A national agency equips vocational colleges and sheltered workshops that solder small connectors and leaded parts in batches. The work is now done by hand. Results vary with the operator, and people spend hours beside hot tips. The agency wants a desktop dual-head soldering gantry, which makes two like joints at once.

Operators change often and work one shift a day. They must be able to load fresh work while other work is being soldered. Joints lie in pairs at any angle and at differing distances. The machine must feed its own solder and clean its own tips. A loss of power must not let a hot tip fall onto the work.

The machines stand on ordinary benches, indoors, among flux fume and solder spatter. The agency's own technicians repair them with hand tools. Offers are compared on the figures below.

| Need | Target or limit |
|---|---|
| Volume | 300 a year |
| Working reach | 600 mm sideways, 400 mm front to back, 100 mm vertically |
| Speed | 500 mm/s in each direction |
| Turning of the tip pair | one turn each way, 600°/s |
| Work, two loads | 8 kg each, on at least 180 × 120 mm |
| Extra tooling on the head | 5 kg |
| Distance between joints | 90 to 140 mm |
| Solder wire | 0.3 to 1.6 mm, up to 50 mm/s |
| Tip temperature | up to 500 °C |
| Repeatability | 0.02 mm |
| Space, all motion included | 1,100 wide × 800 deep × 1,000 mm high |
| Mass | at most 80 kg |
| Supply | 220 V, 650 W; air at 4 bar by 6 mm hose |
| Electrical safety | IEC 60204-1, with emergency stop |

---

**What the speeds and loads ask for**

I take 5 m/s² as the working acceleration, so an axis reaches 500 mm/s in 0.5² / (2 × 5) = 25 mm. I estimate a work table at 2.3 kg and the complete head at 12 kg. A loaded table then needs (2.3 + 8) × 5 = 52 N, and the head with its extra tooling (12 + 5) × 5 = 85 N, both before friction.

**Moving the work, not the bridge**

Two tables run front to back under a fixed bridge. One comes forward for loading while the other is soldered. The alternative is fixed work under a travelling bridge. The head alone would use 85 N of one motor's 115 N, leaving too little for the beam, rails and uprights. Two motors would have to stay in step, and hands would load under a moving bridge.

Each table is 204 × 140 mm and rides on one 15 mm rail with two blocks, sunk in a trough in the deck. A single rail leaves room for the belt on one side and the home sensor on the other. The right fixture sits 23.5 mm off its table's middle, so 80 N at its edge loads the rail with 80 × 0.1255 = 10 N m; makers rate one such block at about 120 N m.

**Belts for X, Y and Z**

A screw with a 10 mm lead would turn at 3,000 rpm for 500 mm/s, where a stepper has little torque left. A 20-tooth pulley on a 3 mm pitch belt moves 60 mm a turn, so the motor runs at 500 rpm. Its 1.1 N m there gives 1.1 / 0.00955 = 115 N. All four linear drives share the motor size, pulley, idler and clamp.

At low speed the belt can pull 165 N. Its middle lies 26.5 mm from the motor's face, so I add a bearing 7.5 mm beyond it, on a bridge that slides with the motor. By levers from the motor's face it takes about 165 × 26.5 / 34 = 130 N, plus its share of the belt's pre-tension, which has yet to be set.

**A bridge for an overhung head**

The head hangs in front of the beam and tips it by about 25 N m with the tooling on. One rail would take this within its blocks' own width. Two miniature rails 54 mm apart turn it into 25 / 0.054 = 460 N, shared by two blocks on each rail.

The beam is a closed aluminium extrusion, 95 mm high and 710 mm long. Counting only two flanges of 70 × 3.5 mm, its second moment is 1.03 × 10⁶ mm⁴. Mid-span sag is 167 × 710³ / (48 × 69,000 × 1.03 × 10⁶) = 0.02 mm. The hollow also carries the head's leads.

**Hot tips that must not fall**

A belt does not hold a load without power, so Z has a motor with a power-off brake. Its 2 N m holds 2 / 0.00955 = 209 N. A tension spring also carries the slide's 35 N: it pulls 13 N at the top and 58 N at the bottom, so the bare slide comes to rest about 50 mm above its lowest point. With 5 kg added the brake does the holding.

The top of the stroke is the worst place for the motor. There 35 + 49 − 13 = 71 N of weight is left, and the remaining 44 N gives 44 / 8.6 = 5.1 m/s². That has no reserve for friction, so Z must start more gently: at 2.5 m/s² it still reaches 500 mm/s in half its stroke, for 71 + 8.6 × 2.5 = 93 N.

**Turning two irons without play**

The tips hang 330 mm below the lower of two shaft bearings that stand 50 mm apart, so bearing play grows about 6.5 times at the tips. I preload two 6003 bearings with a locknut: the spacer between the inner rings is 0.1 mm shorter than the sleeve between the outer rings.

With joints 140 mm apart, the tooling and irons have an inertia of about 5 × 0.058² + 1.8 × 0.091² = 0.032 kg m². Driven directly with 0.45 N m, they would need 0.7 s to reach 600°/s. A 5:1 belt gives 1.9 N m and 0.18 s.

A steel crossbar, 174 × 22 × 8 mm, carries both irons in slots. Each iron can tilt, and floats 4 mm on a small rail and spring, so a high part does not take the full thrust of Z.

**Wire and dirty tips**

A 24 mm wheel with a hardened knurl, turning at 240°/s, feeds π × 24 × 240 / 360 = 50 mm/s. A bearing on a sprung lever pinches any wire in the range; the needle and tube are changed to suit it. At 0.3 N m the push is 0.3 / 0.012 = 25 N. The tips are blown clean at the left of the deck, into a drawer that draws out to the front.

**How 300 a year shapes the pieces**

Beam, uprights, beds, Y covers and deck planks are 6063-T6 extrusions. Their sections come from the die, and seats, openings and holes are cut. Rail seats have 2 mm of stock and are milled, the beam's pair in one holding. Most plates and blocks are milled 6061-T6, which needs no casting tools for 300 to 1,200 of each a year. Sheet panels and covers are laser-cut and mostly folded, so they need no press tools. Shaft, wheels and spacers are turned.

Rails, belts, motors, bearings, irons, switches and power units are bought.

**Leads, tubes and air**

Head leads climb the left upright, run through the beam and cross to the head in a drag chain. Leads to the Z slide hang in loops. Iron cords and solder tubes hang outside and wrap on the 20 mm shaft as it turns. A 24 V, 350 W supply and two 150 W iron controls add up to 650 W.

The stop button cuts the drivers' supply, the heater enables, the air valve and the brake's current, so that the brake closes. Separate earth leads bond the main sheet parts and the frame.

**Building and opening it**

The base frame comes first, then the Y axes, cleaner and bridge. The head follows, then irons, front cover, nose and electrics. The three deck planks go in last and draw out to the rear, so boards and plugs are reached from above. The beam's front cover draws out sideways behind the head.

**Against the brief**

The model that follows still lacks the guard asked for below, which holds up its release.

Reach is met as travel of the axes: 600, 400 and 100 mm, with every block still on its rail at both ends. Not all of it is free. The cleaner at the left stands up to 61 mm above the tips' lowest point. With joints 140 mm apart a needle's outer end swings at about 139 mm, while an upright's corner is 108 mm from the shaft's axis at the left end of X and 123 mm at the right. The controller must bar every position, and every path between two, in which they would touch. The lowest 11 mm of Z lie below the top of the fixtures, for nests, tilt and float. Speeds are met by calculation; Z with 5 kg at the top of its stroke must be tested. The extra tooling has no mount of its own and must hang from the bar's slots; a bracket that clears the iron seats has to be drawn, and tested too. Table load is met with 52 N of 115 N, and area with 188 × 126 mm between the fences. The turn of the tip pair is met by the drive, but by estimate the tubes have only about 20 mm of spare length and the tighter cord 10 mm, and there is no hard stop, so this must be tested, and a stop just past one turn each way added.

Joint spacing is met on the bar, where the bracket seats slide from about 33 mm, clear of the clamp screws' heads, to 78 mm each side, which puts tips centred on the shaft 78 to 144 mm apart; lead slack at 140 mm is to be tested. Wire speed is met, and the pinch opens 1.9 mm, enough for every size; whether 0.3 mm wire runs through its tube without buckling is to be tested. Holding the tips up without power is met at rest, with 209 N of brake against 71 N; one coming down at 500 mm/s runs on about 0.5 × 0.03 = 15 mm before the brake closes, so the controller must slow it higher up, and the whole run is to be tested. Tip temperature, air cleaning, one-shift life and IEC 60204-1 are to be tested. The nozzles aim at tips 80 mm apart; how X and R bring wider-set tips into the jets has to be worked out.

Repeatability is to be tested and at risk. One microstep is 60 / 3,200 = 0.019 mm on the belt axes, but R's 360 / (3,200 × 5) = 0.0225° is 0.036 mm at a tip 91 mm from the shaft's axis, so R needs finer steps. The motors run without encoders. Friction, belt stretch and the home sensors decide how closely a taught point is met again; if the test shows more than 0.02 mm, the axes need finer steps, and position feedback read at the tables and the head, before release.

Without the guard, space is met: about 980 mm wide over both ends of travel, counting a spool on each spindle, 690 deep and 870 high. Mass is likewise met: the budget is 65 kg, and a sum of the pieces comes nearer 72 kg. The 220 V supply and the 6 mm air connection are met. The 650 W is a sum of rated outputs: with both irons heating at once, and at an assumed 88% efficiency, the mains would have to give 650 / 0.88 = 740 W, 90 W too much. The controller must therefore heat the irons in turn, for (350 + 150) / 0.88 = 570 W, which meets the limit by calculation; the draw from the mains and the tips' heat are to be tested. The volume of 300 a year suits the chosen processes. Repair with hand tools is met in part: the pressed bearings need a press or puller, and the shaft's sleeve and spacer are lapped as a pair and replaced together. I therefore supply idlers, drive pulleys and R shafts as spares with those bearings already pressed.

The guides have only wipers and covers against flux. Whether these last stays open until tested, and closer seals must follow if they don't. I accept some other weak spots. Each X rail must be tried on its seat, because 17 screws have little play. Large sheet and profile edges are brushed by hand. The front is open, which I do not accept: safe loading while other work is soldered is missed. The machine must have its own guard between the loading hands and the working head, closed at the sides, with a gate for each table that stops that table alone while it is loaded. The screen's line clear of head and needles, the gates with their switches, and a cut-off for each table's driver, as one relay feeds all seven drivers, have to be worked out within the space and the 8 kg left.

design.py (build123d, millimetres) builds the pieces and their assembly, and ends with product, the parts list, where each made piece names the folder of its shop programs. Its other words: bodies: what moves as one, the first standing still; joins: how the copies of a body hold; joints: a tree, each at 0 in the pose drawn; stops: copies that meet at the end of a range; couples: gears, screws, belts and cables; springs: their two ends; cables: drawn only; order: each copy with the way it comes from, and how far; show: about six seconds of the product at work; slings: cloth or cord fast to two bodies; carries: the load of its use; yearly: how many are made in a year; spec: the ratings, loads, sizes and flows of such a product; drives: what moves each axis; tools: tool points with their payload. Part 1 of 5:

FILE: design.py
"""Desktop dual-head soldering gantry: two tables (Y1, Y2) under a bridge (X) whose head lowers (Z) and turns (R) two irons."""

import math
from functools import cache

from build123d import *


X, Y, Z = Vector(1, 0, 0), Vector(0, 1, 0), Vector(0, 0, 1)
CUT = Mode.SUBTRACT
HANDS = {"left": -1, "right": 1}


def grid(xs, ys, zs):
    """Every point that the given values make; each may be one number or several."""
    xs, ys, zs = (v if isinstance(v, (list, tuple)) else [v] for v in (xs, ys, zs))
    return [Vector(x, y, z) for x in xs for y in ys for z in zs]


def both(half, middle=0):
    return [middle - half, middle + half]


def row(count, pitch, middle=0):
    return [middle + (i - (count - 1) / 2) * pitch for i in range(count)]


def moved(points, by):
    return [Vector(p) + Vector(by) for p in points]


def handed(points, hand):
    return [Vector(hand * p.X, p.Y, p.Z) for p in points]


# ---------------------------------------------------------------- metric screws
PITCH = {3: 0.5, 4: 0.7, 5: 0.8, 6: 1.0, 8: 1.25}
TAP_DRILL = {3: 2.5, 4: 3.3, 5: 4.2, 6: 5.0, 8: 6.8}
CLEARANCE = {3: 3.4, 4: 4.5, 5: 5.5, 6: 6.6, 8: 9}
COUNTERBORE = {3: (6.2, 3.3), 4: (7.5, 4.4), 5: (9.5, 5.4), 8: (14, 9)}  # diameter, depth
CAP_HEAD = {3: 5.5, 4: 7, 5: 8.5, 6: 10, 8: 13}
KEY = {3: 2.5, 4: 3, 5: 4, 6: 5, 8: 6}
NUTS = {3: (5.5, 2.4), 4: (7, 3.2), 8: (13, 6.8)}  # across flats, height
WASHERS = {5: (10, 5.3, 1), 8: (16, 8.4, 1.6)}  # ISO 7089: outside, bore, thickness
DOWELS = {"stop": (3, 12), "flag": (3, 24), "small": (4, 10), "axle": (5, 10), "large": (6, 16)}  # ISO 8734: diameter, length
DOWEL_FIT = 0.02  # a dowel's holes are reamed so much under size where it is pressed in, and over size where it slides in
FLAT_HEAD = 2.24  # ISO 10642: head over thread diameter
LEAD_IN = 0.5

# ---------------------------------------------------------------- base
WIDTH, DEPTH, DECK_Z = 750, 635, 140
UPRIGHT_T, UPRIGHT_D = 30, 100
BASE_HALF = WIDTH / 2 - UPRIGHT_T
FOOT_D, FOOT_H, PAN_T = 36, 10, 2
BASE_Z = FOOT_H + PAN_T
SIDE_H = DECK_Z - BASE_Z
NOSE_D, BED_L = 52, 580
BED_Y = NOSE_D + BED_L / 2
REAR_Y = NOSE_D + BED_L
SIDE_W, SIDE_WEB, SIDE_FOOT = 30, 8, 10  # web and foot
T_SLOT_X, T_MOUTH, T_LIP, T_WIDE, T_DEEP = 17, 6, 2.5, 11, 7.5  # from the outer face; slot 6 for M4 nuts
PLANK_T, PLANK_SKIN, PLANK_GAP = 12, 5, 0.2
LEDGE_W, LEDGE_T = 14, 6
PLANK_SCREW_Z, PLANK_PIN_Z, PLANK_PIN_OUT = -6, -3.7, 4  # screws at the rear, pins under the nose's flange
STRIP_HALF, STRIP_H, STRIP_GAP = BASE_HALF - SIDE_W + 1, 26, 0.5  # holds the planks at the rear
RIB_PITCH, RIB_W, RIB_H = 2.5, 2.2, 0.2  # the depth of the ribs
CROSS_W, CROSS_H, CROSS_Y = 15, 40, (-232, 158)  # from the middle of the beds
CROSS_L, CROSS_SCREWS_Z = 2 * (BASE_HALF - SIDE_WEB), both(10, -CROSS_H / 2)
PAN_SCREWS = grid(-SIDE_W / 2, row(3, 250), 0)  # on the right side profile
FEET = grid(-19, both(212), 0)
REAR_SCREWS = grid(-6, BED_L / 2, (6, SIDE_H - 10))
REAR_PLAY = 1  # between the rear panel and each upright
SIDE_EARTH = Vector(-SIDE_WEB, 180, 78)
SHEET_T = 1.5

# nose: its outer face as (y, z), from the deck round to the underside
NOSE_TOP, NOSE_KNEE, NOSE_CHIN, PLINTH_Y = 39, 93, 52, 18
NOSE_PATH = [(NOSE_D, DECK_Z), (NOSE_TOP, DECK_Z), (0, NOSE_KNEE), (0, NOSE_CHIN), (PLINTH_Y, NOSE_CHIN), (PLINTH_Y, BASE_Z), (NOSE_D, BASE_Z)]
SLOPE_IN = Vector(0, DECK_Z - NOSE_KNEE, -NOSE_TOP).normalized()
KEY_PITCH, STOP_PLACE = 47.5, 3
KEYS = grid(row(5, KEY_PITCH, 187), NOSE_TOP / 2, (DECK_Z + NOSE_KNEE) / 2)
STOP, BUTTONS = KEYS[STOP_PLACE], KEYS[:STOP_PLACE] + KEYS[STOP_PLACE + 1:]
BUTTON_D, STOP_D = 19, 22  # standard panel holes
PLINTH_Z = 30
ROCKERS, ROCKER_HOLE = grid((142, 234), PLINTH_Y, PLINTH_Z), (27.5, 21)
PENDANT, PENDANT_HOLE, PENDANT_EARS = Vector(-244, PLINTH_Y, PLINTH_Z), (18.6, 10.6), 25  # DE-9
CHEEK_T, TONGUE_L, TONGUE_Z = 18, 28, (27, 117)
CHEEK_SCREWS = grid(0, NOSE_D + 16, (47, 102))
NOSE_SCREWS = [Vector(-CHEEK_T / 2, PLINTH_Y / 2 + 0.5, NOSE_CHIN), Vector(-CHEEK_T / 2, 36, BASE_Z)]

# ---------------------------------------------------------------- belt drive of X, Y1, Y2 and Z
# In a drive's own frame x runs along the travel and z rises from the wall that carries it.
WALL, RIDE = 8, 28  # wall thickness; height of the carriage's underside
TEETH, BELT_PITCH, BELT_W, BELT_T, BELT_Z = 20, 3, 15, 1.2, 3  # HTD 3M
FEED_PER_TURN = TEETH * BELT_PITCH
PULLEY_D, FLANGE_D, FLANGE_T, PULLEY_Z = 18.3, 24, 1.5, (1, 20)
PULLEY_HUB, PULLEY_SCREW_Z = 8, -3
BIG_MOTOR, BIG_BOLTS, BIG_PILOT, BIG_SHAFT, BIG_L, BRAKE_L = 57, 47.14, 38.1, 8, 76, 35  # NEMA 23
BIG_FLANGE, BIG_NOSE, SHAFT_FLAT = 5, 30, 0.5
BIG_SOCKET = Vector(0, -BIG_MOTOR / 2 - 4, -66)
BIG_SCREWS = grid(both(BIG_BOLTS / 2), both(BIG_BOLTS / 2), 0)
MOTOR_PLATE, MOTOR_PLATE_T, MOTOR_SEAT, TENSION, TENSION_SLOT = 58, 8, BIG_PILOT + 0.1, 3, 5.5
PLATE_SCREWS = grid(both(24), 0, 0)  # one between the belt's two strands, one through the pulley bridge
BRIDGE_X, BRIDGE_FOOT, BRIDGE_ARM_W, BRIDGE_ARM_Z = (-5.5, 13.5, 19, 31.5), (22, 16), 12, (20.5, 26.5)  # x: arm's end, post, post's back, foot's end
TENSIONER, TENSIONER_GRIP = Vector(BRIDGE_X[3], 7, 8), 11  # an M4 screw that draws bridge and motor outward
SMALL_MOTOR, SMALL_BOLTS, SMALL_PILOT, SMALL_SHAFT, SMALL_NOSE = 42, 31, 22, 5, 24  # NEMA 17
FEED_MOTOR_L, R_MOTOR_L = 40, 48
SMALL_SOCKET = Vector(0, SMALL_MOTOR / 2 + 3, 6)  # from the motor's back
SMALL_SCREWS = grid(both(SMALL_BOLTS / 2), both(SMALL_BOLTS / 2), 0)
BEARINGS = {"695": (5, 7.6, 13, 4), "625": (5, 8.5, 16, 5), "6003": (17, 22.8, 35, 10)}  # bore, inner ring, outside, width
IDLER_SEAT, R_SEAT = BEARINGS["695"][2] - 0.01, BEARINGS["6003"][2] + 0.01  # N7 and H7
SPACER_D, SPACER_BORE, SHORT_SPACER, LONG_SPACER, IDLER_BORE = 7, 5.1, 3, 7, 11
CLAMP_L, CLAMP_TEETH, CLAMP_BACK, CLAMP_Z, JAW_T, BELT_SQUEEZE = 25, 8, 3, 5, 3, 0.2
JAW_Y = BELT_SQUEEZE - PULLEY_D / 2 - BELT_T
CLAMP_SCREWS = grid(both(8.5), -3, RIDE)
JAW_SCREWS = grid(both(3.5), JAW_Y, 22.5)
BELT_LENGTHS = {"X": 1401, "Y": 1002, "Z": 564}  # endless
BELT_SPANS = {axis: (length - FEED_PER_TURN) / 2 for axis, length in BELT_LENGTHS.items()}
BUFFER_D, BUFFER_H, OVERRUN = 8, 12, 3
SENSOR_L, SENSOR_H, SENSOR_FOOT, SENSOR_SLOT = 7, 12, 3, (5, 8)
SENSOR_SCREWS, SENSOR_LEAD, SENSOR_HOLE_X = grid(0, both(9.5), 0), Vector(SENSOR_L / 2, 0, 3.5), 14
FLAG_L, FLAG_FOOT, FLAG_DROP = 20, 14, 21.5
FLAG_SCREWS = grid(both(5), 9, RIDE)

# linear guides: rail width and height, hole pitch, screw, hole, head seat; block width, length, height, lift, hole pattern, thread depth
GUIDES = {
    "HGR15": dict(w=15, h=15, pitch=60, m=4, hole=4.5, seat=9.7, block=(34, 61.4, 28), lift=4.3, holes=(26, 26), deep=5),
    "MGN15": dict(w=15, h=10, pitch=40, m=3, hole=3.5, seat=5.5, block=(32, 42, 16), lift=4, holes=(20, 25), deep=4),
    "MGN9": dict(w=9, h=6.5, pitch=20, m=3, hole=3.5, seat=3, block=(20, 28.9, 10), lift=2, holes=(10, 15), deep=3),
}
GUIDE_PLAY = 0.05
SEAT_STOCK, SHOULDER_W = 2, 4  # rail seats are extruded so much higher and then milled; what stays is the rail's shoulder


def rail_holes(kind, length):
    return row(round(length / GUIDES[kind]["pitch"] - 0.1), GUIDES[kind]["pitch"])


def block_holes(kind, middles):
    along, across = GUIDES[kind]["holes"]
    return [p + m for m in middles for p in grid(both(along / 2), both(across / 2), 0)]


# ---------------------------------------------------------------- Y axes, in the drive's frame
Y_APART, Y_TRAVEL, Y_POSE = 275, 400, -23
COVER_W, COVER_H, COVER_T, SKIRT_T, SKIRT_GAP = 125, 33, 3, 2.5, 9
TROUGH_W, TROUGH_H, TROUGH_WALL = 104, 26, 4
BED_Z = DECK_Z - TROUGH_H
Y_RAIL_L, Y_BLOCKS = 540, grid(both(31), 0, 0)
Y_BELT, Y_MOTOR, Y_CLAMP = 34, 220, -15
Y_IDLER = Y_MOTOR - BELT_SPANS["Y"]
Y_SENSOR, Y_FLAG = Vector(250, -36, 0), 42
BED_SCREWS_Y, BED_END_SCREWS = both(40), grid(BED_L / 2, both(57), TROUGH_H + PLANK_SCREW_Z)
END_PLATE_T, END_BLOCK_T, END_BLOCK_H = 3, 10, 38
END_BLOCK_X = BED_L / 2 - END_PLATE_T - END_BLOCK_T
END_BLOCK_SCREWS = grid(END_BLOCK_T / 2, both(30), 0)
END_LOW, END_HIGH = grid(0, both(46.5), TROUGH_H + 6), grid(0, both(58), TROUGH_H + 27)
SADDLE_L = 2 * (END_BLOCK_X - Y_TRAVEL / 2 - BUFFER_H - OVERRUN)
SADDLE_T, WING_T, SADDLE_GAP, CHEEK_W, SADDLE_H = 7.5, 5, 2, 12, 36
BUFFER_Z = RIDE + BUFFER_D / 2
TABLE_W, TABLE_D, TABLE_T = 204, 140, 10
TABLE_Z = BED_Z + RIDE + SADDLE_H
TABLE_PITCH = (23.5, 42)  # M4 grid
TABLE_SCREWS = grid(both(COVER_W / 2 + SADDLE_GAP + CHEEK_W / 2), both(TABLE_PITCH[1]), 0)
FIXTURE_T, FIXTURE_SHIFT = 11, {"left": 0, "right": -TABLE_PITCH[0]}
NESTS, NEST_D, NEST_H = grid(row(10, 16, -7), row(5, 18, -4), FIXTURE_T), 5.5, 5
FENCE_T, REAR_FENCE_W, SIDE_FENCE_W, SIDE_FENCE_L = 6, 14, 16, 104
REAR_FENCE_AT = Vector(0, (TABLE_D - REAR_FENCE_W) / 2, FIXTURE_T)
SIDE_FENCE_AT = Vector((TABLE_W - SIDE_FENCE_W) / 2, 0, FIXTURE_T)
REAR_FENCE_SCREWS, SIDE_FENCE_SCREWS = grid(both(2 * TABLE_PITCH[0]), 0, FENCE_T), grid(0, both(TABLE_PITCH[1] / 2), FENCE_T)

# ---------------------------------------------------------------- bridge
BEAM_H, BEAM_TOP, FRONT_T, END_T = 95, 622, 3, 20
UPRIGHT_Y, UPRIGHT_H = DEPTH - UPRIGHT_D, BEAM_TOP - BEAM_H - BASE_Z
UPRIGHT_WALL, UPRIGHT_VOIDS = 4, ((4, 11), (32, 78.5))
UPRIGHT_BOLTS = grid(UPRIGHT_T, (20, 87), (28, 88))
UPRIGHT_DOWELS = grid(0, (20, 90), 58)
BRIDGE_BOLTS_Y, BRIDGE_DOWELS_Y, BRIDGE_DOWEL_X = (20, 90), (27, 83), 4  # from the uprights' front and the beam's end
TRUNK_Y, PORT_Z, PORT_SIZE = 602, 70, (23, 22)  # the way of the leads from the base into the uprights
BEAM_L, BEAM_MID = WIDTH - 2 * END_T, BEAM_TOP - BEAM_H / 2
# the beam and what it carries, in the X drive's frame: y is up, z points to the front
X_WALL_Y = 583
BEAM_FRONT, BEAM_BACK = X_WALL_Y - UPRIGHT_Y - FRONT_T, X_WALL_Y - DEPTH
BEAM_WALL, BEAM_SILL, GROOVE_HALF, GROOVE_WALL, PAD_Z = 3.5, 31, 18, 5, 18
BEAM_SCREWS = [Vector(0, 40.5, 11), Vector(0, -40.5, 11), Vector(0, 40.5, -23)]
X_TRAVEL, X_POSE = 600, -12
X_RAIL_L, X_RAILS = 700, both(27)
X_BLOCKS = grid(both(22), X_RAILS, 0)
BEAM_DOWELS = grid(0, X_RAILS, PAD_Z - WALL / 2)
X_BELT, X_MOTOR, X_CLAMP = 4.5, 321.5, -14.5
X_IDLER = X_MOTOR - BELT_SPANS["X"]
CARRIAGE_L = 2 * (BEAM_L / 2 - X_TRAVEL / 2 - BUFFER_H - OVERRUN)
CARRIAGE_Z, CARRIAGE_T, LUG_T, LUG_Z = PAD_Z + GUIDES["MGN15"]["block"][2], 8, 10, 60
TONGUE_Y, LUG_TOP, SILL_Y = (37.5, 42.5), 57.5, (-64.5, -48.5)
LUG_SCREWS = grid(both(33), (50.5, -56.5), LUG_Z)
LUG_DOWELS = grid(0, sorted({p.Y for p in LUG_SCREWS}), LUG_Z)
# Two buffers at each end stop the loaded head from 500 mm/s in 4 to 5.5; all else stays clear for 7 after they touch.
X_BUFFERS = grid(0, X_RAILS, CARRIAGE_Z + CARRIAGE_T / 2)
LUG_RELIEF, CARRIAGE_NOTCH, IDLER_POCKET = Vector(29, -46.5, LUG_Z - LUG_T), (3, 44), (7, 28, 23)  # room for upright, sensor and idler
X_SENSOR, X_FLAG_TIP, X_FLAG_HOLE = Vector(BEAM_L / 2, 0, 41.5), 52, (5.5, 9)
FLAT_SENSOR_EYE, FLAT_SENSOR_LEAD = -5, Vector(-SENSOR_L / 2, -9, -3)  # from between its screws
SLOT_HALF, SLOT_DROP, FRONT_LINE = 344, 11, 20  # the front is bevelled from the line up to the slot
APRON_H, APRON_T, APRON_HALF = 11, 3, 340  # the lip under the beam, between the uprights
FRONT_SCREWS = grid(WIDTH / 2 - 6, (13.5, -22.5), BEAM_FRONT + FRONT_T)
SLOT_END_SCREW = Vector(-FRONT_SCREWS[0].X, (BEAM_H - SLOT_DROP) / 2, BEAM_FRONT + SHEET_T)
CAP_L, CAP_T = 54, 5
CAP_D = 40  # the cap ends in front of the drag chain's lane
CAP_SCREWS = grid(both(10, -37), 0, CAP_T)  # from the middle of the cap's right edge
HOOD_X, HOOD_H, HOOD_D, HOOD_FLANGE, HOOD_T = (285, 355), 90, 46, 20, 1  # X motor cover
HOOD_SCREWS = grid((HOOD_X[0] - 15, HOOD_X[1] + 15), both(20), BEAM_BACK)
TRUNK_EXIT_X, EXIT_X, EXIT_SIZE = -90, -86, (34, 25)  # where the leads leave the beam
CHAIN_W, CHAIN_H, CHAIN_R, CHAIN_LOOP_X, CHAIN_FIXED_X, CHAIN_HEAD_X = 46, 24, 48.5, 175, -60, -10
CHAIN_SIDE, CHAIN_BAR, CHAIN_LINKS = 5, 3, 5  # links in the half turn
CHAIN_SCREWS = grid(10, both(14.5), 0)

# ---------------------------------------------------------------- head: origin on the back plate's face, under the cover's middle
HEAD_AT = Vector(X_POSE, X_WALL_Y - LUG_Z - WALL, 492)
HEAD_W, HEAD_H, HEAD_D, HEAD_BEVEL, HEAD_SKIN, HEAD_LEG = 130, 350, 125, 16, 2, 46
PLATE_T, SIDE_PLATE_D = 6, 95
INSIDE_HALF = HEAD_W / 2 - HEAD_SKIN - PLATE_T
LID_SCREWS_X = row(3, 44)
SIDE_SCREWS = grid(0, WALL / 2, row(4, 96, HEAD_H / 2))
SKIN_SCREWS = grid(0, 8 - SIDE_PLATE_D, row(4, 100, HEAD_H / 2))
R_AXIS = Vector(-19, -85, 0)
Z_RANGE = (-57, 43)  # at its lowest a tip stands 11 under the top of the fixture: enough for a nest, the tilt or the float
# the Z drive's frame: x is up, y to the left, from the foot of the rail's line
Z_RAIL_L, Z_RAIL_MID, Z_BELT, Z_MOTOR = 240, 136, -34, 298
Z_IDLER = Z_MOTOR - BELT_SPANS["Z"]
SLIDE_Z, SLIDE_L, SLIDE_X, SLIDE_T = 78, 132, (-32, 68), 8
Z_BLOCKS = grid(both(33, SLIDE_L / 2), 0, 0)
Z_SENSOR, Z_FLAG = Vector(250, -60, 0), SLIDE_L - FLAG_L / 2
STOP_BLOCK_AT = Vector(-28, 0, SLIDE_Z + SLIDE_L + Z_RANGE[1] + OVERRUN + BUFFER_H)
Z_RAIL_PINS, Z_RAIL_PIN_OUT = grid(both(100, Z_RAIL_MID), (GUIDES["HGR15"]["w"] + DOWELS["small"][0]) / 2, 0), 3  # the rail's datum
Z_SPRING_TOP, Z_SPRING_FOOT, POST_L = Vector(-46.5, -RIDE / 2, 276), 6, 17
Z_SPRING = dict(wire=1.6, outer=15, active_coils=60, free_length=121, fitted_length=Z_SPRING_TOP.Z - SLIDE_Z - Z_SPRING_FOOT)
STOP_BLOCK, STOP_BLOCK_SCREWS = (20, 38, 10), grid(both(5), 0, 5)
HEAD_PORT, HEAD_PORT_SIZE = Vector(-43, 0, 298), (16, 26)
BRACKET_AT = Vector(6, WALL, BEAM_TOP + 2 * CHAIN_R - HEAD_AT.Z)  # top of the chain bracket
BRACKET, BRACKET_SCREWS = (36, TRUNK_Y + CHAIN_W / 2 - HEAD_AT.Y - WALL, 8), grid(both(9), 0, -4)
CLIP_AT, CLIP_SCREWS, CLIP_GRIP, IRON_LEAD_D = Vector(-3, -25, HEAD_H), grid(both(12), 0, 0), 0.4, 5

SHELF_AT, SHELF, SHELF_T = Vector(-36, WALL, 333), (42, 106, 18), 2  # carries the irons' sockets behind the head
SHELF_SCREWS, IRON_SOCKETS = grid(both(8), 0, -11), {"left": Vector(-9, 58, 0), "right": Vector(9, 92, 0)}
SOCKET_D, SOCKET_L, SOCKET_H, IRON_PLUG_LEAD = 16, 12, 7, Vector(0, -26, 24)  # GX16

# R unit: origin on the shaft's axis, under the housing
SLIDE_Y = -R_AXIS.Y - RIDE - SLIDE_T
HOUSING_W, HOUSING_H, HOUSING_NOSE, HOUSING_GRIP = 56, 60, 22, 23
R_SLEEVE_D, R_SLEEVE_BORE, R_SPACER_D, R_SPACER_BORE = 34.9, 30, 22, 17.1
R_CAP_GAP, R_PRELOAD = 0.4, 0.1  # the upper outer ring stands proud of the housing, and its inner ring is drawn below it
R_CAP_Z, R_NUT_Z = HOUSING_H + R_CAP_GAP, HOUSING_H + R_CAP_GAP - R_PRELOAD
R_SLEEVE_L, R_SPACER_L = (top - 2 * BEARINGS["6003"][3] for top in (R_CAP_Z, R_NUT_Z))
HOUSING_LIP, R_CAP, R_CAP_T, R_CAP_SCREWS = 3, (46, 42), 3, grid(both(19), both(16), HOUSING_H)
HOUSING_SCREWS = grid(both(22.5), SLIDE_Y, both(12, HOUSING_H / 2))
HOUSING_DOWELS = [Vector(p.X, p.Y, HOUSING_H / 2) for p in HOUSING_SCREWS[::2]]
R_TEETH, R_BELT_L, R_BELT_W, R_BELT_T, R_BELT_Z = (18, 90), 224, 9, 0.8, 67.5  # 2GT
R_PULLEY_D, R_FLANGE_D, R_HUB_D, R_HUB_Z, R_TOP, R_SCREW_Z = (10.95, 56.8), (16, 61), (15, 32), 66, 85, 81.5
R_MOTOR_AT, R_PLATE_T = Vector(51.5, 12.5, HOUSING_H), 5
R_PLATE_SCREWS = grid(both(14), 37, HOUSING_H)
DISC_D, DISC_CORE, DISC_SCREWS = 64, 48, grid(both(12), 0, 0)
R_SENSOR_AT, R_SENSOR_BLOCK = Vector(0, SLIDE_Y, R_TOP + SHEET_T / 2), (10, 10, 26)
SHAFT_D, SHAFT_END_D, SHAFT_FLAT_Y, SHAFT_TAIL = 20, 12, 5, 187
JOURNAL_PRESS, JOURNAL_END, JOURNAL_RELIEF = 0.012, 56.5, (16.5, 2)  # m5 under the lower bearing, h5 under the upper one
BAR_L, BAR_H, BAR_T, BAR_Z, BAR_SLOT = 174, 22, 8, -158, (24, 78)
HUB_W, HUB_Y, HUB_SCREWS = 30, (-4, 13), grid(both(10), -SHAFT_FLAT_Y - BAR_T, 0)

# ---------------------------------------------------------------- iron bracket: origin on the iron's axis, on top of its clamp
IRON_X = both(40)
DISC_AT, TILT_D, TILT_T, SEAT_D, SEAT_T, SEAT_LIP = Vector(6, 29, 42), 40, 6, 38, 10, 2
IRON_Y, IRON_Z = -SHAFT_FLAT_Y - BAR_T - SEAT_T - TILT_T - DISC_AT.Y, BAR_Z - DISC_AT.Z
TILT_R, TILT_ANGLE, SPIGOT_D = 12.5, 15, 8
LEG_X, LEG_Y, LEG_TOP, LEG_KNEE, FLOAT = (-6, 5, 19), 9.5, 35, 16, 4  # the float
FLOAT_RAIL_L, FLOAT_RAIL_AT, FLOAT_BLOCK_Z = 34, Vector(LEG_X[0], 14, 21), 18.7
FLOAT_PIN, FLOAT_SPRING = Vector(12, 15, 0), dict(wire=0.5, outer=6, active_coils=10, free_length=18, fitted_length=LEG_KNEE)
HOLDER_W, HOLDER_H, HOLDER_D, HOLDER_CAP, HOLDER_SLIT = 32, 26, 20, 12, 1
HOLDER_SCREWS = grid(both(11.5), -HOLDER_CAP, -HOLDER_H / 2)
FLOAT_PLATE_T, FLOAT_PLATE_Y, FLOAT_PLATE_TOP = 5.5, (-2, 25.5), 30
FLOAT_PLATE_SCREWS = grid(-HOLDER_W / 2, 14.5, both(7, -HOLDER_H / 2))
HANDLE_D, HANDLE_TOP, BARREL_D, NUT_Z, TIP_Z, IRON_LEAD_Z = 17, 28, 14, (-74, -90), -125, 34
COLLAR_Z, COLLAR_T, COLLAR_D, COLLAR_EYE = -38, 6, 22, 13
ROD_AT, ROD_D, ROD_L = Vector(30, 9, -112), 5, 98
SWIVEL, SWIVEL_ARM, SWIVEL_L = 9, 9, 20
NEEDLE_AIM, NEEDLE_ANGLE, NEEDLE_L = Vector(3, 0, TIP_Z + 2), 28, 60
NEEDLE_WAY = X.rotate(Axis.Y, -NEEDLE_ANGLE)
TUBE_D, WIRE_D = 3.5, 1  # the feeder takes any wire from 0.3 to 1.6; the bought needle and tube go with the wire

# ---------------------------------------------------------------- right feeder: origin on the motor's axis, on the plate's face
FEEDER_AT, FEEDER_T = Vector(119, -53, 216), 8
FEEDER_X, FEEDER_Z = (INSIDE_HALF + PLATE_T - FEEDER_AT.X, 2, 32), (-76, -36, 67)
FEEDER_SCREWS = grid(FEEDER_X[0], FEEDER_T / 2, row(3, 55, -5))
WHEEL_D, WHEEL_Y, KNOB_D, KNOB_T, WHEEL_SCREW_Y = 24, (-1, -15), 20, 7, -4.5
KNURL_W, KNURL_BITE, WHEEL_SPIGOT = 7, 0.1, 10
WIRE_AT = Vector((WHEEL_D + WIRE_D) / 2 - KNURL_BITE, -11.5, 0)
ROLLER_X = (WHEEL_D + BEARINGS["625"][2]) / 2
LEVER_PIVOT, LEVER_T, LEVER_HALF, LEVER_PLAY, LEVER_OPEN = Vector(ROLLER_X, 0, 24), 5.8, 5, 0.1, 4.5
LEVER_TAIL, LEVER_HORN, LEVER_TAB, TAIL_HOLE, TAIL_RISE = (22, 28), 10, 39, 4.2, 0.8  # the tail rises as the lever opens
PIVOT_HOLE, WHEEL_BORE, KNOB_BORE = 4.05, SMALL_SHAFT + 0.02, WHEEL_SPIGOT + 0.05  # reamed
LEVER_PIN = LEVER_PIVOT + Vector(-(LEVER_HALF + 1.5 + LEVER_HORN * math.sin(math.radians(LEVER_OPEN))) / math.cos(math.radians(LEVER_OPEN)), 0, LEVER_HORN)
PINCH_AT = Vector(LEVER_TAIL[1], -LEVER_PLAY - LEVER_T / 2, -21)
PINCH_SPRING = dict(wire=0.8, outer=5.6, active_coils=8, free_length=17, fitted_length=14)
OUTLET_X, OUTLET_D, OUTLET_Z, FITTING_L = (3, 20), 17, (FEEDER_Z[1], -13), 20
OUTLET_BORE, FUNNEL_D, FUNNEL_ANGLE = 2, 5, 60
OUTLET_SCREWS = grid(7.2, 0, both(4, PINCH_AT.Z))
WATCH_AT, WATCH_T, WATCH_SCREWS = Vector(-4, 0, 36), 10, grid(0, 0, both(13))
TRAY_T, TRAY_D, TRAY_TOP = SHEET_T, 20, -18
TRAY_SCREWS = grid((-42, -12), FEEDER_T / 2, FEEDER_Z[0])
SPINDLE_AT, SPINDLE_D, SPINDLE_L, SPINDLE_ROOT = Vector(INSIDE_HALF + PLATE_T, -60, 330), 18, 117, (26, 8)
SPOOL_D, SPOOL_W, SPOOL_X, SPOOL_FLANGE, SPOOL_CORE, SPOOL_WOUND, SPOOL_PLAY = 78, 72, 17, 4, 26, 52, 0.3
SPOOL_CAP_D, SPOOL_CAP_END = 23, 4

# ---------------------------------------------------------------- tip cleaner: origin on the deck, in the middle of its front
CLEANER_AT, CLEANER_W, CLEANER_L, STAND_H, BOX_H = Vector(-303, 338, DECK_Z), 66, 196, 28, 60
LUG = (16, 13, 5)
STAND_SCREWS = grid(T_SLOT_X - BASE_HALF - CLEANER_AT.X, both(CLEANER_L / 2 + LUG[1] / 2 + 0.5, CLEANER_L / 2), LUG[2])
DRAWER_PLAY, DRAWER_SIDE_H = 0.6, 28
WELL, DRAIN = (44, 134, 22), Vector(13, 0, 12)  # a sump for the flux that runs out of the drawer
SHIELD_W, SHIELD_SCREWS = 30, grid(CLEANER_W / 2, both(CLEANER_L / 2 - 16, CLEANER_L / 2), STAND_H / 2)
PULL_Z, NOZZLE_L, POST, POST_W, POST_TOP, POST_SCREWS_Z = 56, 26, 10, 16, 6.5, (11, 22)
NOZZLE_FLAT, NOZZLE_FLAT_DROP = 4.5, 4  # a flat square to the nozzle, so far behind the post's middle and down to so far under the axis
POSTS_AT = {end: Vector(-(CLEANER_W + POST) / 2 - SHEET_T, y, z) for end, y, z in (("front", 27, 97), ("rear", 157, 83))}
# With R a quarter turn round, each nozzle aims at one tip, and on past it under the shield.
BLOW_X, BLOW_Z, BLOW_ABOVE_TIP = -10, 83, 2
NOZZLE_WAYS = {end: (Vector(BLOW_X, HEAD_AT.Y + R_AXIS.Y + x - CLEANER_AT.Y, BLOW_Z) - post).normalized() for (end, post), x in zip(POSTS_AT.items(), IRON_X)}
WOOL = (50, 140, 25)  # catches the blown solder

# ---------------------------------------------------------------- electrics on the floor pan and rear panel
# Board, drivers, relay, valve and all plugs lie under the three planks of the deck, or just beside them.
PAN_Y, PAN_LIP, PAN_LIP_HALF = (NOSE_D + 1, REAR_Y - 0.5), 14, BASE_HALF - SIDE_W - 4
PAN_VENTS, VENT = grid(row(15, 12, 0), 85, 0), (4, 34)
SUPPLY_AT, SUPPLY = Vector(256, 355, BASE_Z), (115, 215, 30)
SUPPLY_SCREWS = grid(both(25), both(75), 0)
HEATERS_AT, HEATER = grid(140, (215, 385), BASE_Z), (100, 130, 66)
HEATER_SCREWS = grid(both(40), both(HEATER[1] / 2 + 5), 0)
DRIVER_Y = 385
DRIVERS_AT = {**dict(zip(("Y2", "X", "Y1", "feed left", "R", "feed right"), grid(row(3, -40) + row(3, -30, -258), DRIVER_Y, BASE_Z))),
              "Z": Vector(-240, 225, BASE_Z)}
BIG_DRIVER, SMALL_DRIVER, DRIVER_FOOT, TERMINAL = (34, 104, 64), (22, 76, 64), 4, 10
RELAY_AT, RELAY = Vector(250, 165, BASE_Z), (36, 50, 45)
RELAY_SCREWS = grid(0, both(RELAY[1] / 2 + 5), 0)
VALVE_AT, VALVE = Vector(-40, 550, BASE_Z), (28, 56, 26)
VALVE_SCREWS = grid(both(9), 0, 0)
PAN_EARTHS = dict(zip(("heater right", "heater left", "supply", "nose", "frame", "side", "inlet", "rear"), grid(232, row(8, 15, 524.5), BASE_Z)))
NOSE_EARTH_AT, REAR_EARTH_AT, FRAME_EARTH = Vector(290, 36, BASE_Z + SHEET_T), Vector(203, REAR_Y, 70), Vector(215, CROSS_W / 2, -CROSS_H / 2)
STUD_D, STUD_L, EARTH_WASHER_T, LUG_L = 4, 10, 0.8, 14
BOARD_AT, BOARD_TURN, BOARD, BOARD_LIFT = Vector(0, 215, BASE_Z), -90, (190, 100, 1.6), 8
BOARD_SCREWS, BOARD_HOLE, BOARD_CORNER = grid(row(3, 90), both(45), 0), 3.2, 3
BOARD_PLUGS = {
    **dict(zip([f"step {axis}" for axis in DRIVERS_AT], grid(row(7, 14, -38), 32, 0))),
    **dict(zip(("heater right", "heater left", "valve", "brake", "relay"), grid((20, 37, 51, 62, 75), 32, 0))),
    **dict(zip(("home Y1", "home Z", "home R", "home Y2", "home X", "wire left", "wire right"), grid(row(7, 13, -30), -22, 0))),
    **dict(zip(("pendant", "button 1", "button 2", "button 3", "button 4", "stop"), grid((-66, -39, -28, -17, -6, 12), -35, 0))),
    "pedal": Vector(-87, -22, 0),
    "supply": Vector(62, -34, 0),
}
BOARD_FRAME = Pos(BOARD_AT) * Rot(0, 0, BOARD_TURN)
BOARD_POSTS = [(BOARD_FRAME * Pos(p)).position for p in BOARD_SCREWS]
FAN_AT, FAN, FAN_BOLTS = Vector(0, REAR_Y, 70), (80, 25), 71.5
INLET_AT, INLET, INLET_EARS = Vector(255, REAR_Y, 50), (47, 50, 28), 58
PEDAL_AT, PEDAL_D = Vector(175, REAR_Y, 50), 12
REGULATOR_AT, REGULATOR_SCREWS = Vector(-95, REAR_Y, 72), grid(0, 0, both(12))
HOSE_HOLES, HOSE_D = grid((-319, -308), REAR_Y, 96), 4


# ================================================================ features
def block(xs, ys, zs, mode=Mode.ADD):
    """A box between its faces."""
    with Locations((min(xs), min(ys), min(zs))):
        Box(abs(xs[1] - xs[0]), abs(ys[1] - ys[0]), abs(zs[1] - zs[0]), align=Align.MIN, mode=mode)


def facing(points, way):
    """A place at each point, whose -z runs along way."""
    return [Plane(origin=p, z_dir=-Vector(way)).location for p in points]


def rounds(points, way, d, length, mode=Mode.ADD):
    """A cylinder from each point along way."""
    with Locations(*facing(points, way)):
        Cylinder(d / 2, length, align=(Align.CENTER, Align.CENTER, Align.MAX), mode=mode)


def outline(corners, plane=Plane.XY):
    """A closed sketch through corners (u, v) or (u, v, radius)."""
    with BuildSketch(plane) as sketch:
        Polygon(*[c[:2] for c in corners], align=None)
        for radius in sorted({c[2] for c in corners if len(c) > 2}):
            at = [c[:2] for c in corners if c[2:] == (radius,)]
            fillet([v for v in sketch.vertices() if any(math.dist((v.X, v.Y), c) < 1e-4 for c in at)], radius)
    return sketch.sketch


def oblong(us, vs, radius):
    return [(us[0], vs[0], radius), (us[1], vs[0], radius), (us[1], vs[1], radius), (us[0], vs[1], radius)]


def symmetric(half):
    """The corners of the right half, followed by their mirror images."""
    return half + [(-c[0], *c[1:]) for c in reversed(half)]


def prism(corners, along, span, mode=Mode.ADD):
    """An outline extruded over span: along X it is drawn as (y, z), along Y as (x, z), along Z as (x, y)."""
    plane = Plane.YZ if along == X else Plane.XZ if along == Y else Plane.XY
    extrude(outline(corners, Plane(along * span[0], plane.x_dir, plane.z_dir)), abs(span[1] - span[0]), along * (span[1] - span[0]), mode=mode)


def turned(corners, mode=Mode.ADD):
    """An outline of (radius, z), revolved about z."""
    revolve(outline(corners, Plane.XZ), Axis.Z, mode=mode)


def hexagon(flats, span, mode=Mode.ADD):
    prism([(flats / math.sqrt(3) * math.cos(k * math.pi / 3), flats / math.sqrt(3) * math.sin(k * math.pi / 3)) for k in range(6)], Z, span, mode)


@cache
def stepped(steps):
    with BuildPart() as tool:
        turned([(0, 0), *[(d / 2, -depth) for d, depth in steps], *([(0, -steps[-1][1])] if steps[-1][0] else [])])
    return tool.part


def holes(points, way, *steps):
    """Holes whose wall runs through steps of (diameter, depth)."""
    tool = stepped(steps)
    with Locations(*facing(points, way)):
        add(tool, mode=CUT)


def drill(points, way, d, depth):
    rounds(points, way, d, depth, CUT)


def clear(points, way, m, depth):
    drill(points, way, CLEARANCE[m], depth)


def tap_through(points, way, m, depth):
    drill(points, way, m, depth)


def tap(points, way, m, grip):
    """Blind threads for screws that go grip deep, with the tap drill's run-on and point."""
    thread = math.ceil(2 * (grip + 1.5 * PITCH[m])) / 2
    core, pilot = TAP_DRILL[m], thread + 2 * PITCH[m]
    holes(points, way, (m, 0), (m, thread), (core, thread), (core, pilot), (0, pilot + 0.3 * core))


def tight(kind):
    return DOWELS[kind][0] - DOWEL_FIT


def easy(kind):
    return DOWELS[kind][0] + DOWEL_FIT


def ream(points, way, d, grip):
    """Blind holes for dowels that go grip deep."""
    holes(points, way, (d, 0), (d, grip + 1), (0, grip + 1 + 0.3 * d))


def counterbore(points, way, m, depth, sunk=None):
    d, sunk = COUNTERBORE[m][0], sunk or COUNTERBORE[m][1]
    holes(points, way, (d, 0), (d, sunk), (CLEARANCE[m], sunk), (CLEARANCE[m], depth))


def countersink(points, way, m, depth):
    holes(points, way, (FLAT_HEAD * m, 0), (CLEARANCE[m], (FLAT_HEAD * m - CLEARANCE[m]) / 2), (CLEARANCE[m], depth))


def slots(points, way, along, width, travel, depth):
    """Round-ended slots whose ends' centres lie travel apart."""
    with BuildSketch(*[Plane(p, Vector(along), Vector(way)) for p in points]) as sketch:
        SlotCenterToCenter(travel, width)
    extrude(sketch.sketch, depth, way, mode=CUT)


def beside(path, offset):
    """The path moved to its left by offset, with mitred corners."""
    ways = [(Vector(b) - Vector(a)).normalized() for a, b in zip(path, path[1:])]
    normals = [Z.cross(w) for w in ways]
    points = [Vector(p) + (a + b) * (offset / (1 + a.dot(b))) for p, a, b in zip(path, normals[:1] + normals, normals + normals[-1:])]
    return [(p.X, p.Y) for p in points]


def folded(path, t):
    """The section of a sheet that lies to the left of path, bent to an inside radius of its thickness."""
    lefts = [(Vector(b) - Vector(a)).cross(Vector(c) - Vector(b)).Z > 0 for a, b, c in zip(path, path[1:], path[2:])]
    other = beside(path, t)
    near = [path[0], *[(*p, 2 * t if left else t) for p, left in zip(path[1:], lefts)], path[-1]]
    far = [other[0], *[(*p, t if left else 2 * t) for p, left in zip(other[1:], lefts)], other[-1]]
    return near + far[::-1]


def ribbed(bands, top):
    """The corners of fine V grooves in a top face, from right to left; bands are (middle, count)."""
    middles = sorted((u for middle, count in bands for u in row(count, RIB_PITCH, middle)), reverse=True)
    return [c for u in middles for c in ((u + RIB_W / 2, top), (u, top - RIB_H), (u - RIB_W / 2, top))]


def mirrored(part):
    with BuildPart() as other:
        add(part)
        mirror(about=Plane.YZ, mode=Mode.REPLACE)
    return other.part


def within(frame, points):
    """Points of a frame, as seen from outside it."""
    return [frame.from_local_coords(Vector(p)) for p in points]


def drive_holes(frame, belt, motor, idler):
    """What a belt drive needs in its wall: slots for the pulley and the motor plate's screws, and the idler's thread."""
    slots(within(frame, [(motor, belt, 0)]), -frame.z_dir, frame.x_dir, FLANGE_D + 1.5, TENSION, WALL)
    slots(within(frame, moved(PLATE_SCREWS, (motor, belt, 0))), -frame.z_dir, frame.x_dir, TENSION_SLOT, TENSION, WALL)
    tap_through(within(frame, [(idler, belt, 0)]), -frame.z_dir, 5, WALL)


def sensor_holes(frame, at):
    tap_through(within(frame, moved(SENSOR_SCREWS, at)), -frame.z_dir, 3, WALL)
    drill(within(frame, [at + X * SENSOR_HOLE_X]), -frame.z_dir, 11, WALL)


# ================================================================ base
def side_section():
    """Right side profile as (x, z), from the foot of its outer face."""
    slot, ledge = -T_SLOT_X, SIDE_H - PLANK_T
    tee = [(T_MOUTH / 2, SIDE_H), (T_MOUTH / 2, SIDE_H - T_LIP), (T_WIDE / 2, SIDE_H - T_LIP), (T_WIDE / 2, SIDE_H - T_DEEP, 1)]
    return [(0, 0, 1), (0, SIDE_H, 1), *[(slot + c[0], *c[1:]) for c in symmetric(tee)], (-SIDE_W, SIDE_H, 0.5), (-SIDE_W, ledge),
            (-SIDE_W - LEDGE_W, ledge, 0.5), (-SIDE_W - LEDGE_W, ledge - LEDGE_T, 0.5), (-SIDE_WEB, ledge - LEDGE_T, 2),
            (-SIDE_WEB, SIDE_FOOT, 2), (-SIDE_W, SIDE_FOOT, 1), (-SIDE_W, 0, 1)]


SIDE_AT = Vector(BASE_HALF, BED_Y, BASE_Z)
SIDE_CROSS_SCREWS = grid(0, CROSS_Y, [BED_Z - WALL + z - BASE_Z for z in CROSS_SCREWS_Z])
SIDE_DOWELS = moved(UPRIGHT_DOWELS, Y * (UPRIGHT_Y - BED_Y))


def cable_port(y, z, span):
    prism(oblong(both(PORT_SIZE[0] / 2, y), both(PORT_SIZE[1] / 2, z), 4.5), X, span, CUT)


@cache
def side_profile():
    with BuildPart() as side:
        prism(side_section(), Y, both(BED_L / 2))
        countersink(SIDE_CROSS_SCREWS, -X, 6, SIDE_WEB)
        countersink(moved(CHEEK_SCREWS, (0, -BED_Y, -BASE_Z)), -X, 5, SIDE_WEB)
        clear(moved(UPRIGHT_BOLTS, (-UPRIGHT_T, UPRIGHT_Y - BED_Y, 0)), -X, 8, SIDE_WEB)
        cable_port(TRUNK_Y - BED_Y, PORT_Z - BASE_Z, (0, -SIDE_WEB))
        drill(SIDE_DOWELS, -X, tight("large"), SIDE_WEB)
        tap_through(PAN_SCREWS, Z, 4, SIDE_FOOT)
        tap_through(FEET, Z, 8, SIDE_FOOT)
        tap(REAR_SCREWS, -Y, 4, 8.5)
    return side.part


def make_side_profile_right():
    """The mains lead runs in its channel, so it has an earth screw of its own."""
    with BuildPart() as side:
        add(side_profile())
        tap_through([SIDE_EARTH], X, 4, SIDE_WEB)
    return side.part


def make_side_profile_left():
    return mirrored(side_profile())


def make_cross_member():
    with BuildPart() as bar:
        block(both(CROSS_L / 2), both(CROSS_W / 2), (-CROSS_H, 0))
        for hand in HANDS.values():
            tap(grid(hand * CROSS_L / 2, 0, CROSS_SCREWS_Z), -hand * X, 6, 12)
            tap(grid([hand * Y_APART / 2 + v for v in BED_SCREWS_Y], 0, 0), -Z, 5, 8)
        tap([FRAME_EARTH], -Y, 4, 6.5)
    return bar.part


MIDDLE_PLANK_W, OUTER_PLANK_W = Y_APART - COVER_W, BASE_HALF - SIDE_W - (Y_APART + COVER_W) / 2
MIDDLE_BANDS, OUTER_BANDS = [(u, 22) for u in both(42)], [(u, 15) for u in both(32)]


def plank_section(width, bands):
    edge = width / 2 - PLANK_GAP
    under = [(edge, 0), (edge, -PLANK_T, 0.5), (edge - LEDGE_W, -PLANK_T, 1), (edge - LEDGE_W, -PLANK_SKIN, 3)]
    return [*ribbed(bands, 0), *symmetric(under)[::-1]]


def plank_ends(width, y, z):
    return grid(both((width - LEDGE_W) / 2), y, z)


def plank(width, bands):
    """Lies on the ledges, and draws out to the rear for work on the electrics."""
    with BuildPart() as deck:
        prism(plank_section(width, bands), Y, both(BED_L / 2))
        tap(plank_ends(width, BED_L / 2, PLANK_SCREW_Z), -Y, 4, 8.5)
        ream(plank_ends(width, -BED_L / 2, PLANK_PIN_Z), Y, tight("small"), DOWELS["small"][1] - PLANK_PIN_OUT)
    return deck.part


def make_middle_plank():
    return plank(MIDDLE_PLANK_W, MIDDLE_BANDS)


def make_outer_plank():
    return plank(OUTER_PLANK_W, OUTER_BANDS)


PLANKS = [("Middle plank", 0, MIDDLE_PLANK_W), *[("Outer plank", x, OUTER_PLANK_W) for x in both((Y_APART + COVER_W + OUTER_PLANK_W) / 2)]]
STRIP_SCREWS = [*[p + X * x for _, x, width in PLANKS for p in plank_ends(width, 0, DECK_Z + PLANK_SCREW_Z)],
                *[Vector(x + p.Y, 0, BED_Z + p.Z) for x in both(Y_APART / 2) for p in BED_END_SCREWS]]


def make_deck_strip():
    """Screwed to the ends of the beds and planks."""
    with BuildPart() as strip:
        prism(oblong(both(STRIP_HALF), (DECK_Z - STRIP_H, DECK_Z), 1), Y, (0, SHEET_T))
        clear(STRIP_SCREWS, Y, 4, SHEET_T)
    return strip.part


def make_nose_panel():
    with BuildPart() as nose:
        prism(folded(NOSE_PATH, SHEET_T), X, both(BASE_HALF))
        drill(BUTTONS, SLOPE_IN, BUTTON_D + 0.2, SHEET_T)
        drill([STOP], SLOPE_IN, STOP_D + 0.3, SHEET_T)
        for at, (w, h) in [*[(p, ROCKER_HOLE) for p in ROCKERS], (PENDANT, PENDANT_HOLE)]:
            prism(oblong(both(w / 2, at.X), both(h / 2, at.Z), 0.8), Y, (PLINTH_Y, PLINTH_Y + SHEET_T), CUT)
        clear(moved(grid(both(PENDANT_EARS / 2), 0, 0), PENDANT), Y, 3, SHEET_T)
        for hand in HANDS.values():
            clear(handed(moved(NOSE_SCREWS, X * BASE_HALF), hand), Z, 3, SHEET_T)
        drill([NOSE_EARTH_AT], -Z, STUD_D, SHEET_T)
    return nose.part


@cache
def make_nose_cheek_right():
    """Closes the end of the nose; its tongue lies inside the side profile."""
    inside = beside(NOSE_PATH, SHEET_T)
    radii = (2, 2, 2, 2 * SHEET_T, 2)
    back = NOSE_D + TONGUE_L
    with BuildPart() as cheek:
        shape = [inside[0], *[(*p, r) for p, r in zip(inside[1:], radii)], inside[-1]]
        prism([*shape, (NOSE_D, TONGUE_Z[0], 4.5), (back, TONGUE_Z[0], 3), (back, TONGUE_Z[1], 3), (NOSE_D, TONGUE_Z[1], 4.5)], X, (0, -CHEEK_T))
        block((0, -SIDE_WEB), (NOSE_D, back), (0, DECK_Z), CUT)
        tap_through(moved(CHEEK_SCREWS, -X * SIDE_WEB), -X, 5, CHEEK_T - SIDE_WEB)
        tap(moved(NOSE_SCREWS, Z * SHEET_T), Z, 3, 6.5)
    return cheek.part


def make_nose_cheek_left():
    return mirrored(make_nose_cheek_right())


def driver_screws(size):
    return grid(0, both(size[1] / 2 + 4), 0)


DRIVER_SIZES = {axis: BIG_DRIVER if axis in ("X", "Y1", "Y2", "Z") else SMALL_DRIVER for axis in DRIVERS_AT}
PAN_THREADS = [*[p for at in HEATERS_AT for p in moved(HEATER_SCREWS, at)], *moved(RELAY_SCREWS, RELAY_AT),
               *[p for axis, at in DRIVERS_AT.items() for p in moved(driver_screws(DRIVER_SIZES[axis]), at)]]
STANDOFF_D, CLINCH_D = 4.2, 4.2


def make_floor_pan():
    """Carries the electrics."""
    with BuildPart() as pan:
        prism(folded([(PAN_Y[0], FOOT_H + PAN_LIP), (PAN_Y[0], FOOT_H), (PAN_Y[1], FOOT_H), (PAN_Y[1], FOOT_H + PAN_LIP)], PAN_T), X, both(PAN_LIP_HALF))
        prism(oblong(both(BASE_HALF), (PAN_Y[0] + 3 * PAN_T, PAN_Y[1] - 3 * PAN_T), 2), Z, (FOOT_H, BASE_Z))
        for hand in HANDS.values():
            clear(handed(moved(PAN_SCREWS, SIDE_AT), hand), -Z, 4, PAN_T)
            clear(handed(moved(FEET, SIDE_AT), hand), -Z, 8, PAN_T)
        clear(moved(SUPPLY_SCREWS, SUPPLY_AT), -Z, 4, PAN_T)
        drill(PAN_EARTHS.values(), -Z, STUD_D, PAN_T)
        drill([*PAN_THREADS, *moved(VALVE_SCREWS, VALVE_AT)], -Z, CLINCH_D, PAN_T)
        drill(BOARD_POSTS, -Z, STANDOFF_D, PAN_T)
        slots(moved(PAN_VENTS, Z * BASE_Z), -Z, Y, VENT[0], VENT[1] - VENT[0], PAN_T)
    return pan.part


FAN_SCREWS = grid(both(FAN_BOLTS / 2), 0, both(FAN_BOLTS / 2))
INLET_SCREWS = grid(both(INLET_EARS / 2), 0, 0)

def make_rear_panel():
    with BuildPart() as panel:
        half, ear, sill = BASE_HALF - REAR_PLAY, STRIP_HALF + STRIP_GAP, DECK_Z - STRIP_H - STRIP_GAP
        prism(symmetric([(half, FOOT_H, 1), (half, DECK_Z, 1), (ear, DECK_Z, 1), (ear, sill, 1)]), Y, (0, SHEET_T))
        flat = -Y * REAR_Y
        for hand in HANDS.values():
            clear(handed(moved(REAR_SCREWS, SIDE_AT + flat), hand), Y, 4, SHEET_T)
        clear([*moved(FAN_SCREWS, FAN_AT + flat), *moved(REGULATOR_SCREWS, REGULATOR_AT + flat)], Y, 4, SHEET_T)
        for x in row(9, 8):
            slots([FAN_AT + flat + X * x], Y, Z, 5, 2 * math.sqrt((FAN[0] / 2 - 5) ** 2 - x * x), SHEET_T)
        prism(oblong(both(INLET[0] / 2 + 0.3, INLET_AT.X), both(INLET[2] / 2 + 0.3, INLET_AT.Z), 0.8), Y, (0, SHEET_T), CUT)
        clear(moved(INLET_SCREWS, INLET_AT + flat), Y, 3, SHEET_T)
        drill([PEDAL_AT + flat], Y, PEDAL_D + 0.2, SHEET_T)
        drill([REGULATOR_AT + flat], Y, 11, SHEET_T)
        drill([REAR_EARTH_AT + flat], Y, STUD_D, SHEET_T)
        drill(moved(HOSE_HOLES, flat), Y, HOSE_D + 3, SHEET_T)
    return panel.part


def make_motion_board():
    with BuildPart() as board:
        prism(oblong(both(BOARD[0] / 2), both(BOARD[1] / 2), BOARD_CORNER), Z, (0, BOARD[2]))
        drill(BOARD_SCREWS, Z, BOARD_HOLE, BOARD[2])
    return board.part


# ================================================================ pieces that the four belt drives share
def make_motor_plate():
    with BuildPart() as plate:
        prism(oblong(both(MOTOR_PLATE / 2), both(MOTOR_PLATE / 2), 3), Z, (0, MOTOR_PLATE_T))
        holes([(0, 0, 0)], Z, (MOTOR_SEAT + 2 * LEAD_IN, 0), (MOTOR_SEAT, LEAD_IN), (MOTOR_SEAT, MOTOR_PLATE_T))
        tap_through(BIG_SCREWS, Z, 4, MOTOR_PLATE_T)
        tap_through(PLATE_SCREWS, Z, 5, MOTOR_PLATE_T)
    return plate.part


def make_pulley_bridge():
    """Reaches over the drive pulley with the axle of its outer bearing; it slides with the motor when the belt is tensioned."""
    (tip, post, back, end), (foot_w, foot_h), (under, top) = BRIDGE_X, BRIDGE_FOOT, BRIDGE_ARM_Z
    with BuildPart() as bridge:
        prism(oblong((post, end), both(foot_w / 2), 1), Z, (0, foot_h))
        prism(oblong((tip, back), both(BRIDGE_ARM_W / 2), 1), Z, (foot_h, top))
        block((tip, post), both(foot_w / 2), (foot_h, under), CUT)
        drill([(0, 0, under)], Z, tight("axle"), top - under)
        counterbore([PLATE_SCREWS[1] + Z * foot_h], -Z, 5, foot_h)
        tap([TENSIONER], -X, 4, TENSIONER_GRIP)
    return bridge.part


def sleeve(d, bore, length):
    with BuildPart() as ring:
        rounds([(0, 0, 0)], Z, d, length)
        drill([(0, 0, 0)], Z, bore, length)
    return ring.part


def make_short_spacer():
    return sleeve(SPACER_D, SPACER_BORE, SHORT_SPACER)


def make_long_spacer():
    return sleeve(SPACER_D, SPACER_BORE, LONG_SPACER)


def make_belt_clamp():
    """Stands inside the belt's loop; the jaw squeezes the belt's teeth into its grooves."""
    face, top = -PULLEY_D / 2, BELT_Z + BELT_W + 0.5
    with BuildPart() as clamp:
        prism([(face, CLAMP_Z), (CLAMP_BACK, CLAMP_Z), (CLAMP_BACK, RIDE), (JAW_Y, RIDE), (JAW_Y, top), (face, top)], X, both(CLAMP_L / 2))
        slots(grid(row(CLAMP_TEETH, BELT_PITCH), face, top - 9), Y, Z, 1.8, 15.2, 1.2)
        tap(CLAMP_SCREWS, -Z, 3, 5.5)
        tap_through(JAW_SCREWS, Y, 3, CLAMP_BACK - JAW_Y)
    return clamp.part


def make_belt_jaw():
    with BuildPart() as jaw:
        prism(oblong(both(CLAMP_L / 2), (CLAMP_Z, RIDE - 0.5), 1.5), Y, (JAW_Y, JAW_Y - JAW_T))
        clear(JAW_SCREWS, -Y, 3, JAW_T)
    return jaw.part


def make_home_flag():
    with BuildPart() as flag:
        prism(folded([(FLAG_FOOT, RIDE), (-SHEET_T / 2, RIDE), (-SHEET_T / 2, RIDE - FLAG_DROP)], SHEET_T), X, both(FLAG_L / 2))
        clear(FLAG_SCREWS, -Z, 3, SHEET_T)
    return flag.part


# ================================================================ Y axes
Y_RAIL_HALF = GUIDES["HGR15"]["w"] / 2
BED_CROSS_SCREWS = grid(CROSS_Y, BED_SCREWS_Y, 0)


def bed_section():
    """As extruded, with a ridge for the rail."""
    ledge, edge, wall = TROUGH_H - PLANK_T, COVER_W / 2, TROUGH_W / 2 + TROUGH_WALL
    half = [(wall, -WALL, 2), (wall, ledge - LEDGE_T, 2), (edge + LEDGE_W, ledge - LEDGE_T, 0.5), (edge + LEDGE_W, ledge, 0.5), (edge, ledge),
            (edge, TROUGH_H, 0.5), (TROUGH_W / 2, TROUGH_H, 1), (TROUGH_W / 2, 0, 0.5), (Y_RAIL_HALF + SHOULDER_W, 0), (Y_RAIL_HALF + SHOULDER_W, SEAT_STOCK)]
    return symmetric(half)


def make_y_bed():
    """A trough sunk in the deck."""
    with BuildPart() as bed:
        prism(bed_section(), X, both(BED_L / 2))
        block(both(BED_L / 2), (-Y_RAIL_HALF - SHOULDER_W, Y_RAIL_HALF), (0, SEAT_STOCK), CUT)
        for hand in HANDS.values():
            block((hand * Y_RAIL_L / 2, hand * BED_L / 2), (Y_RAIL_HALF, Y_RAIL_HALF + SHOULDER_W), (0, SEAT_STOCK), CUT)
        tap_through(grid(rail_holes("HGR15", Y_RAIL_L), 0, 0), -Z, 4, WALL)
        drive_holes(Plane.XY, Y_BELT, Y_MOTOR, Y_IDLER)
        sensor_holes(Plane.XY, Y_SENSOR)
        countersink(BED_CROSS_SCREWS, -Z, 5, WALL)
        tap(BED_END_SCREWS, -X, 4, 8.5)
        for hand in HANDS.values():
            clear(handed(moved(END_BLOCK_SCREWS, X * END_BLOCK_X), hand), -Z, 4, WALL)
    return bed.part


Y_TENSIONER = Vector(END_BLOCK_T, Y_BELT + TENSIONER.Y, TENSIONER.Z)


def make_y_end_block():
    """The rear one holds the belt's tension screw.."""
    with BuildPart() as end:
        prism(oblong(both(TROUGH_W / 2 - 1), (0, END_BLOCK_H), 2), X, (0, END_BLOCK_T))
        tap_through([*END_LOW, (0, 0, BUFFER_Z)], X, 3, END_BLOCK_T)
        tap(END_BLOCK_SCREWS, Z, 4, 8)
        counterbore([Y_TENSIONER], -X, 4, END_BLOCK_T)
    return end.part


def make_y_end_plate():
    with BuildPart() as plate:
        prism(oblong(both(COVER_W / 2), (TROUGH_H, TROUGH_H + COVER_H), 1.5), X, (0, END_PLATE_T))
        clear(END_LOW + END_HIGH, X, 3, END_PLATE_T)
    return plate.part


COVER_L, COVER_BANDS = BED_L - 2 * END_PLATE_T, [(u, 10) for u in row(3, 46)]


def cover_section():
    top, edge, boss = TROUGH_H + COVER_H, COVER_W / 2, END_HIGH[1]
    skirt = [(edge, top, 1.5), (edge, TROUGH_H + SKIRT_GAP, 0.5), (edge - SKIRT_T, TROUGH_H + SKIRT_GAP, 0.5), (edge - SKIRT_T, boss.Z - 3.5, 1),
             (boss.Y - 3.5, boss.Z - 3.5, 2), (boss.Y - 3.5, top - COVER_T, 2)]
    return [*ribbed(COVER_BANDS, top), *symmetric(skirt)[::-1]]


def make_y_cover():
    with BuildPart() as cover:
        prism(cover_section(), X, both(COVER_L / 2))
        for hand in HANDS.values():
            tap(moved(END_HIGH, X * hand * COVER_L / 2), -hand * X, 3, 7)
    return cover.part


SADDLE_CLAMP_SCREWS = moved(CLAMP_SCREWS, (Y_CLAMP, Y_BELT, 0))
SADDLE_FLAG_SCREWS = moved(FLAG_SCREWS, (Y_FLAG, Y_SENSOR.Y, 0))
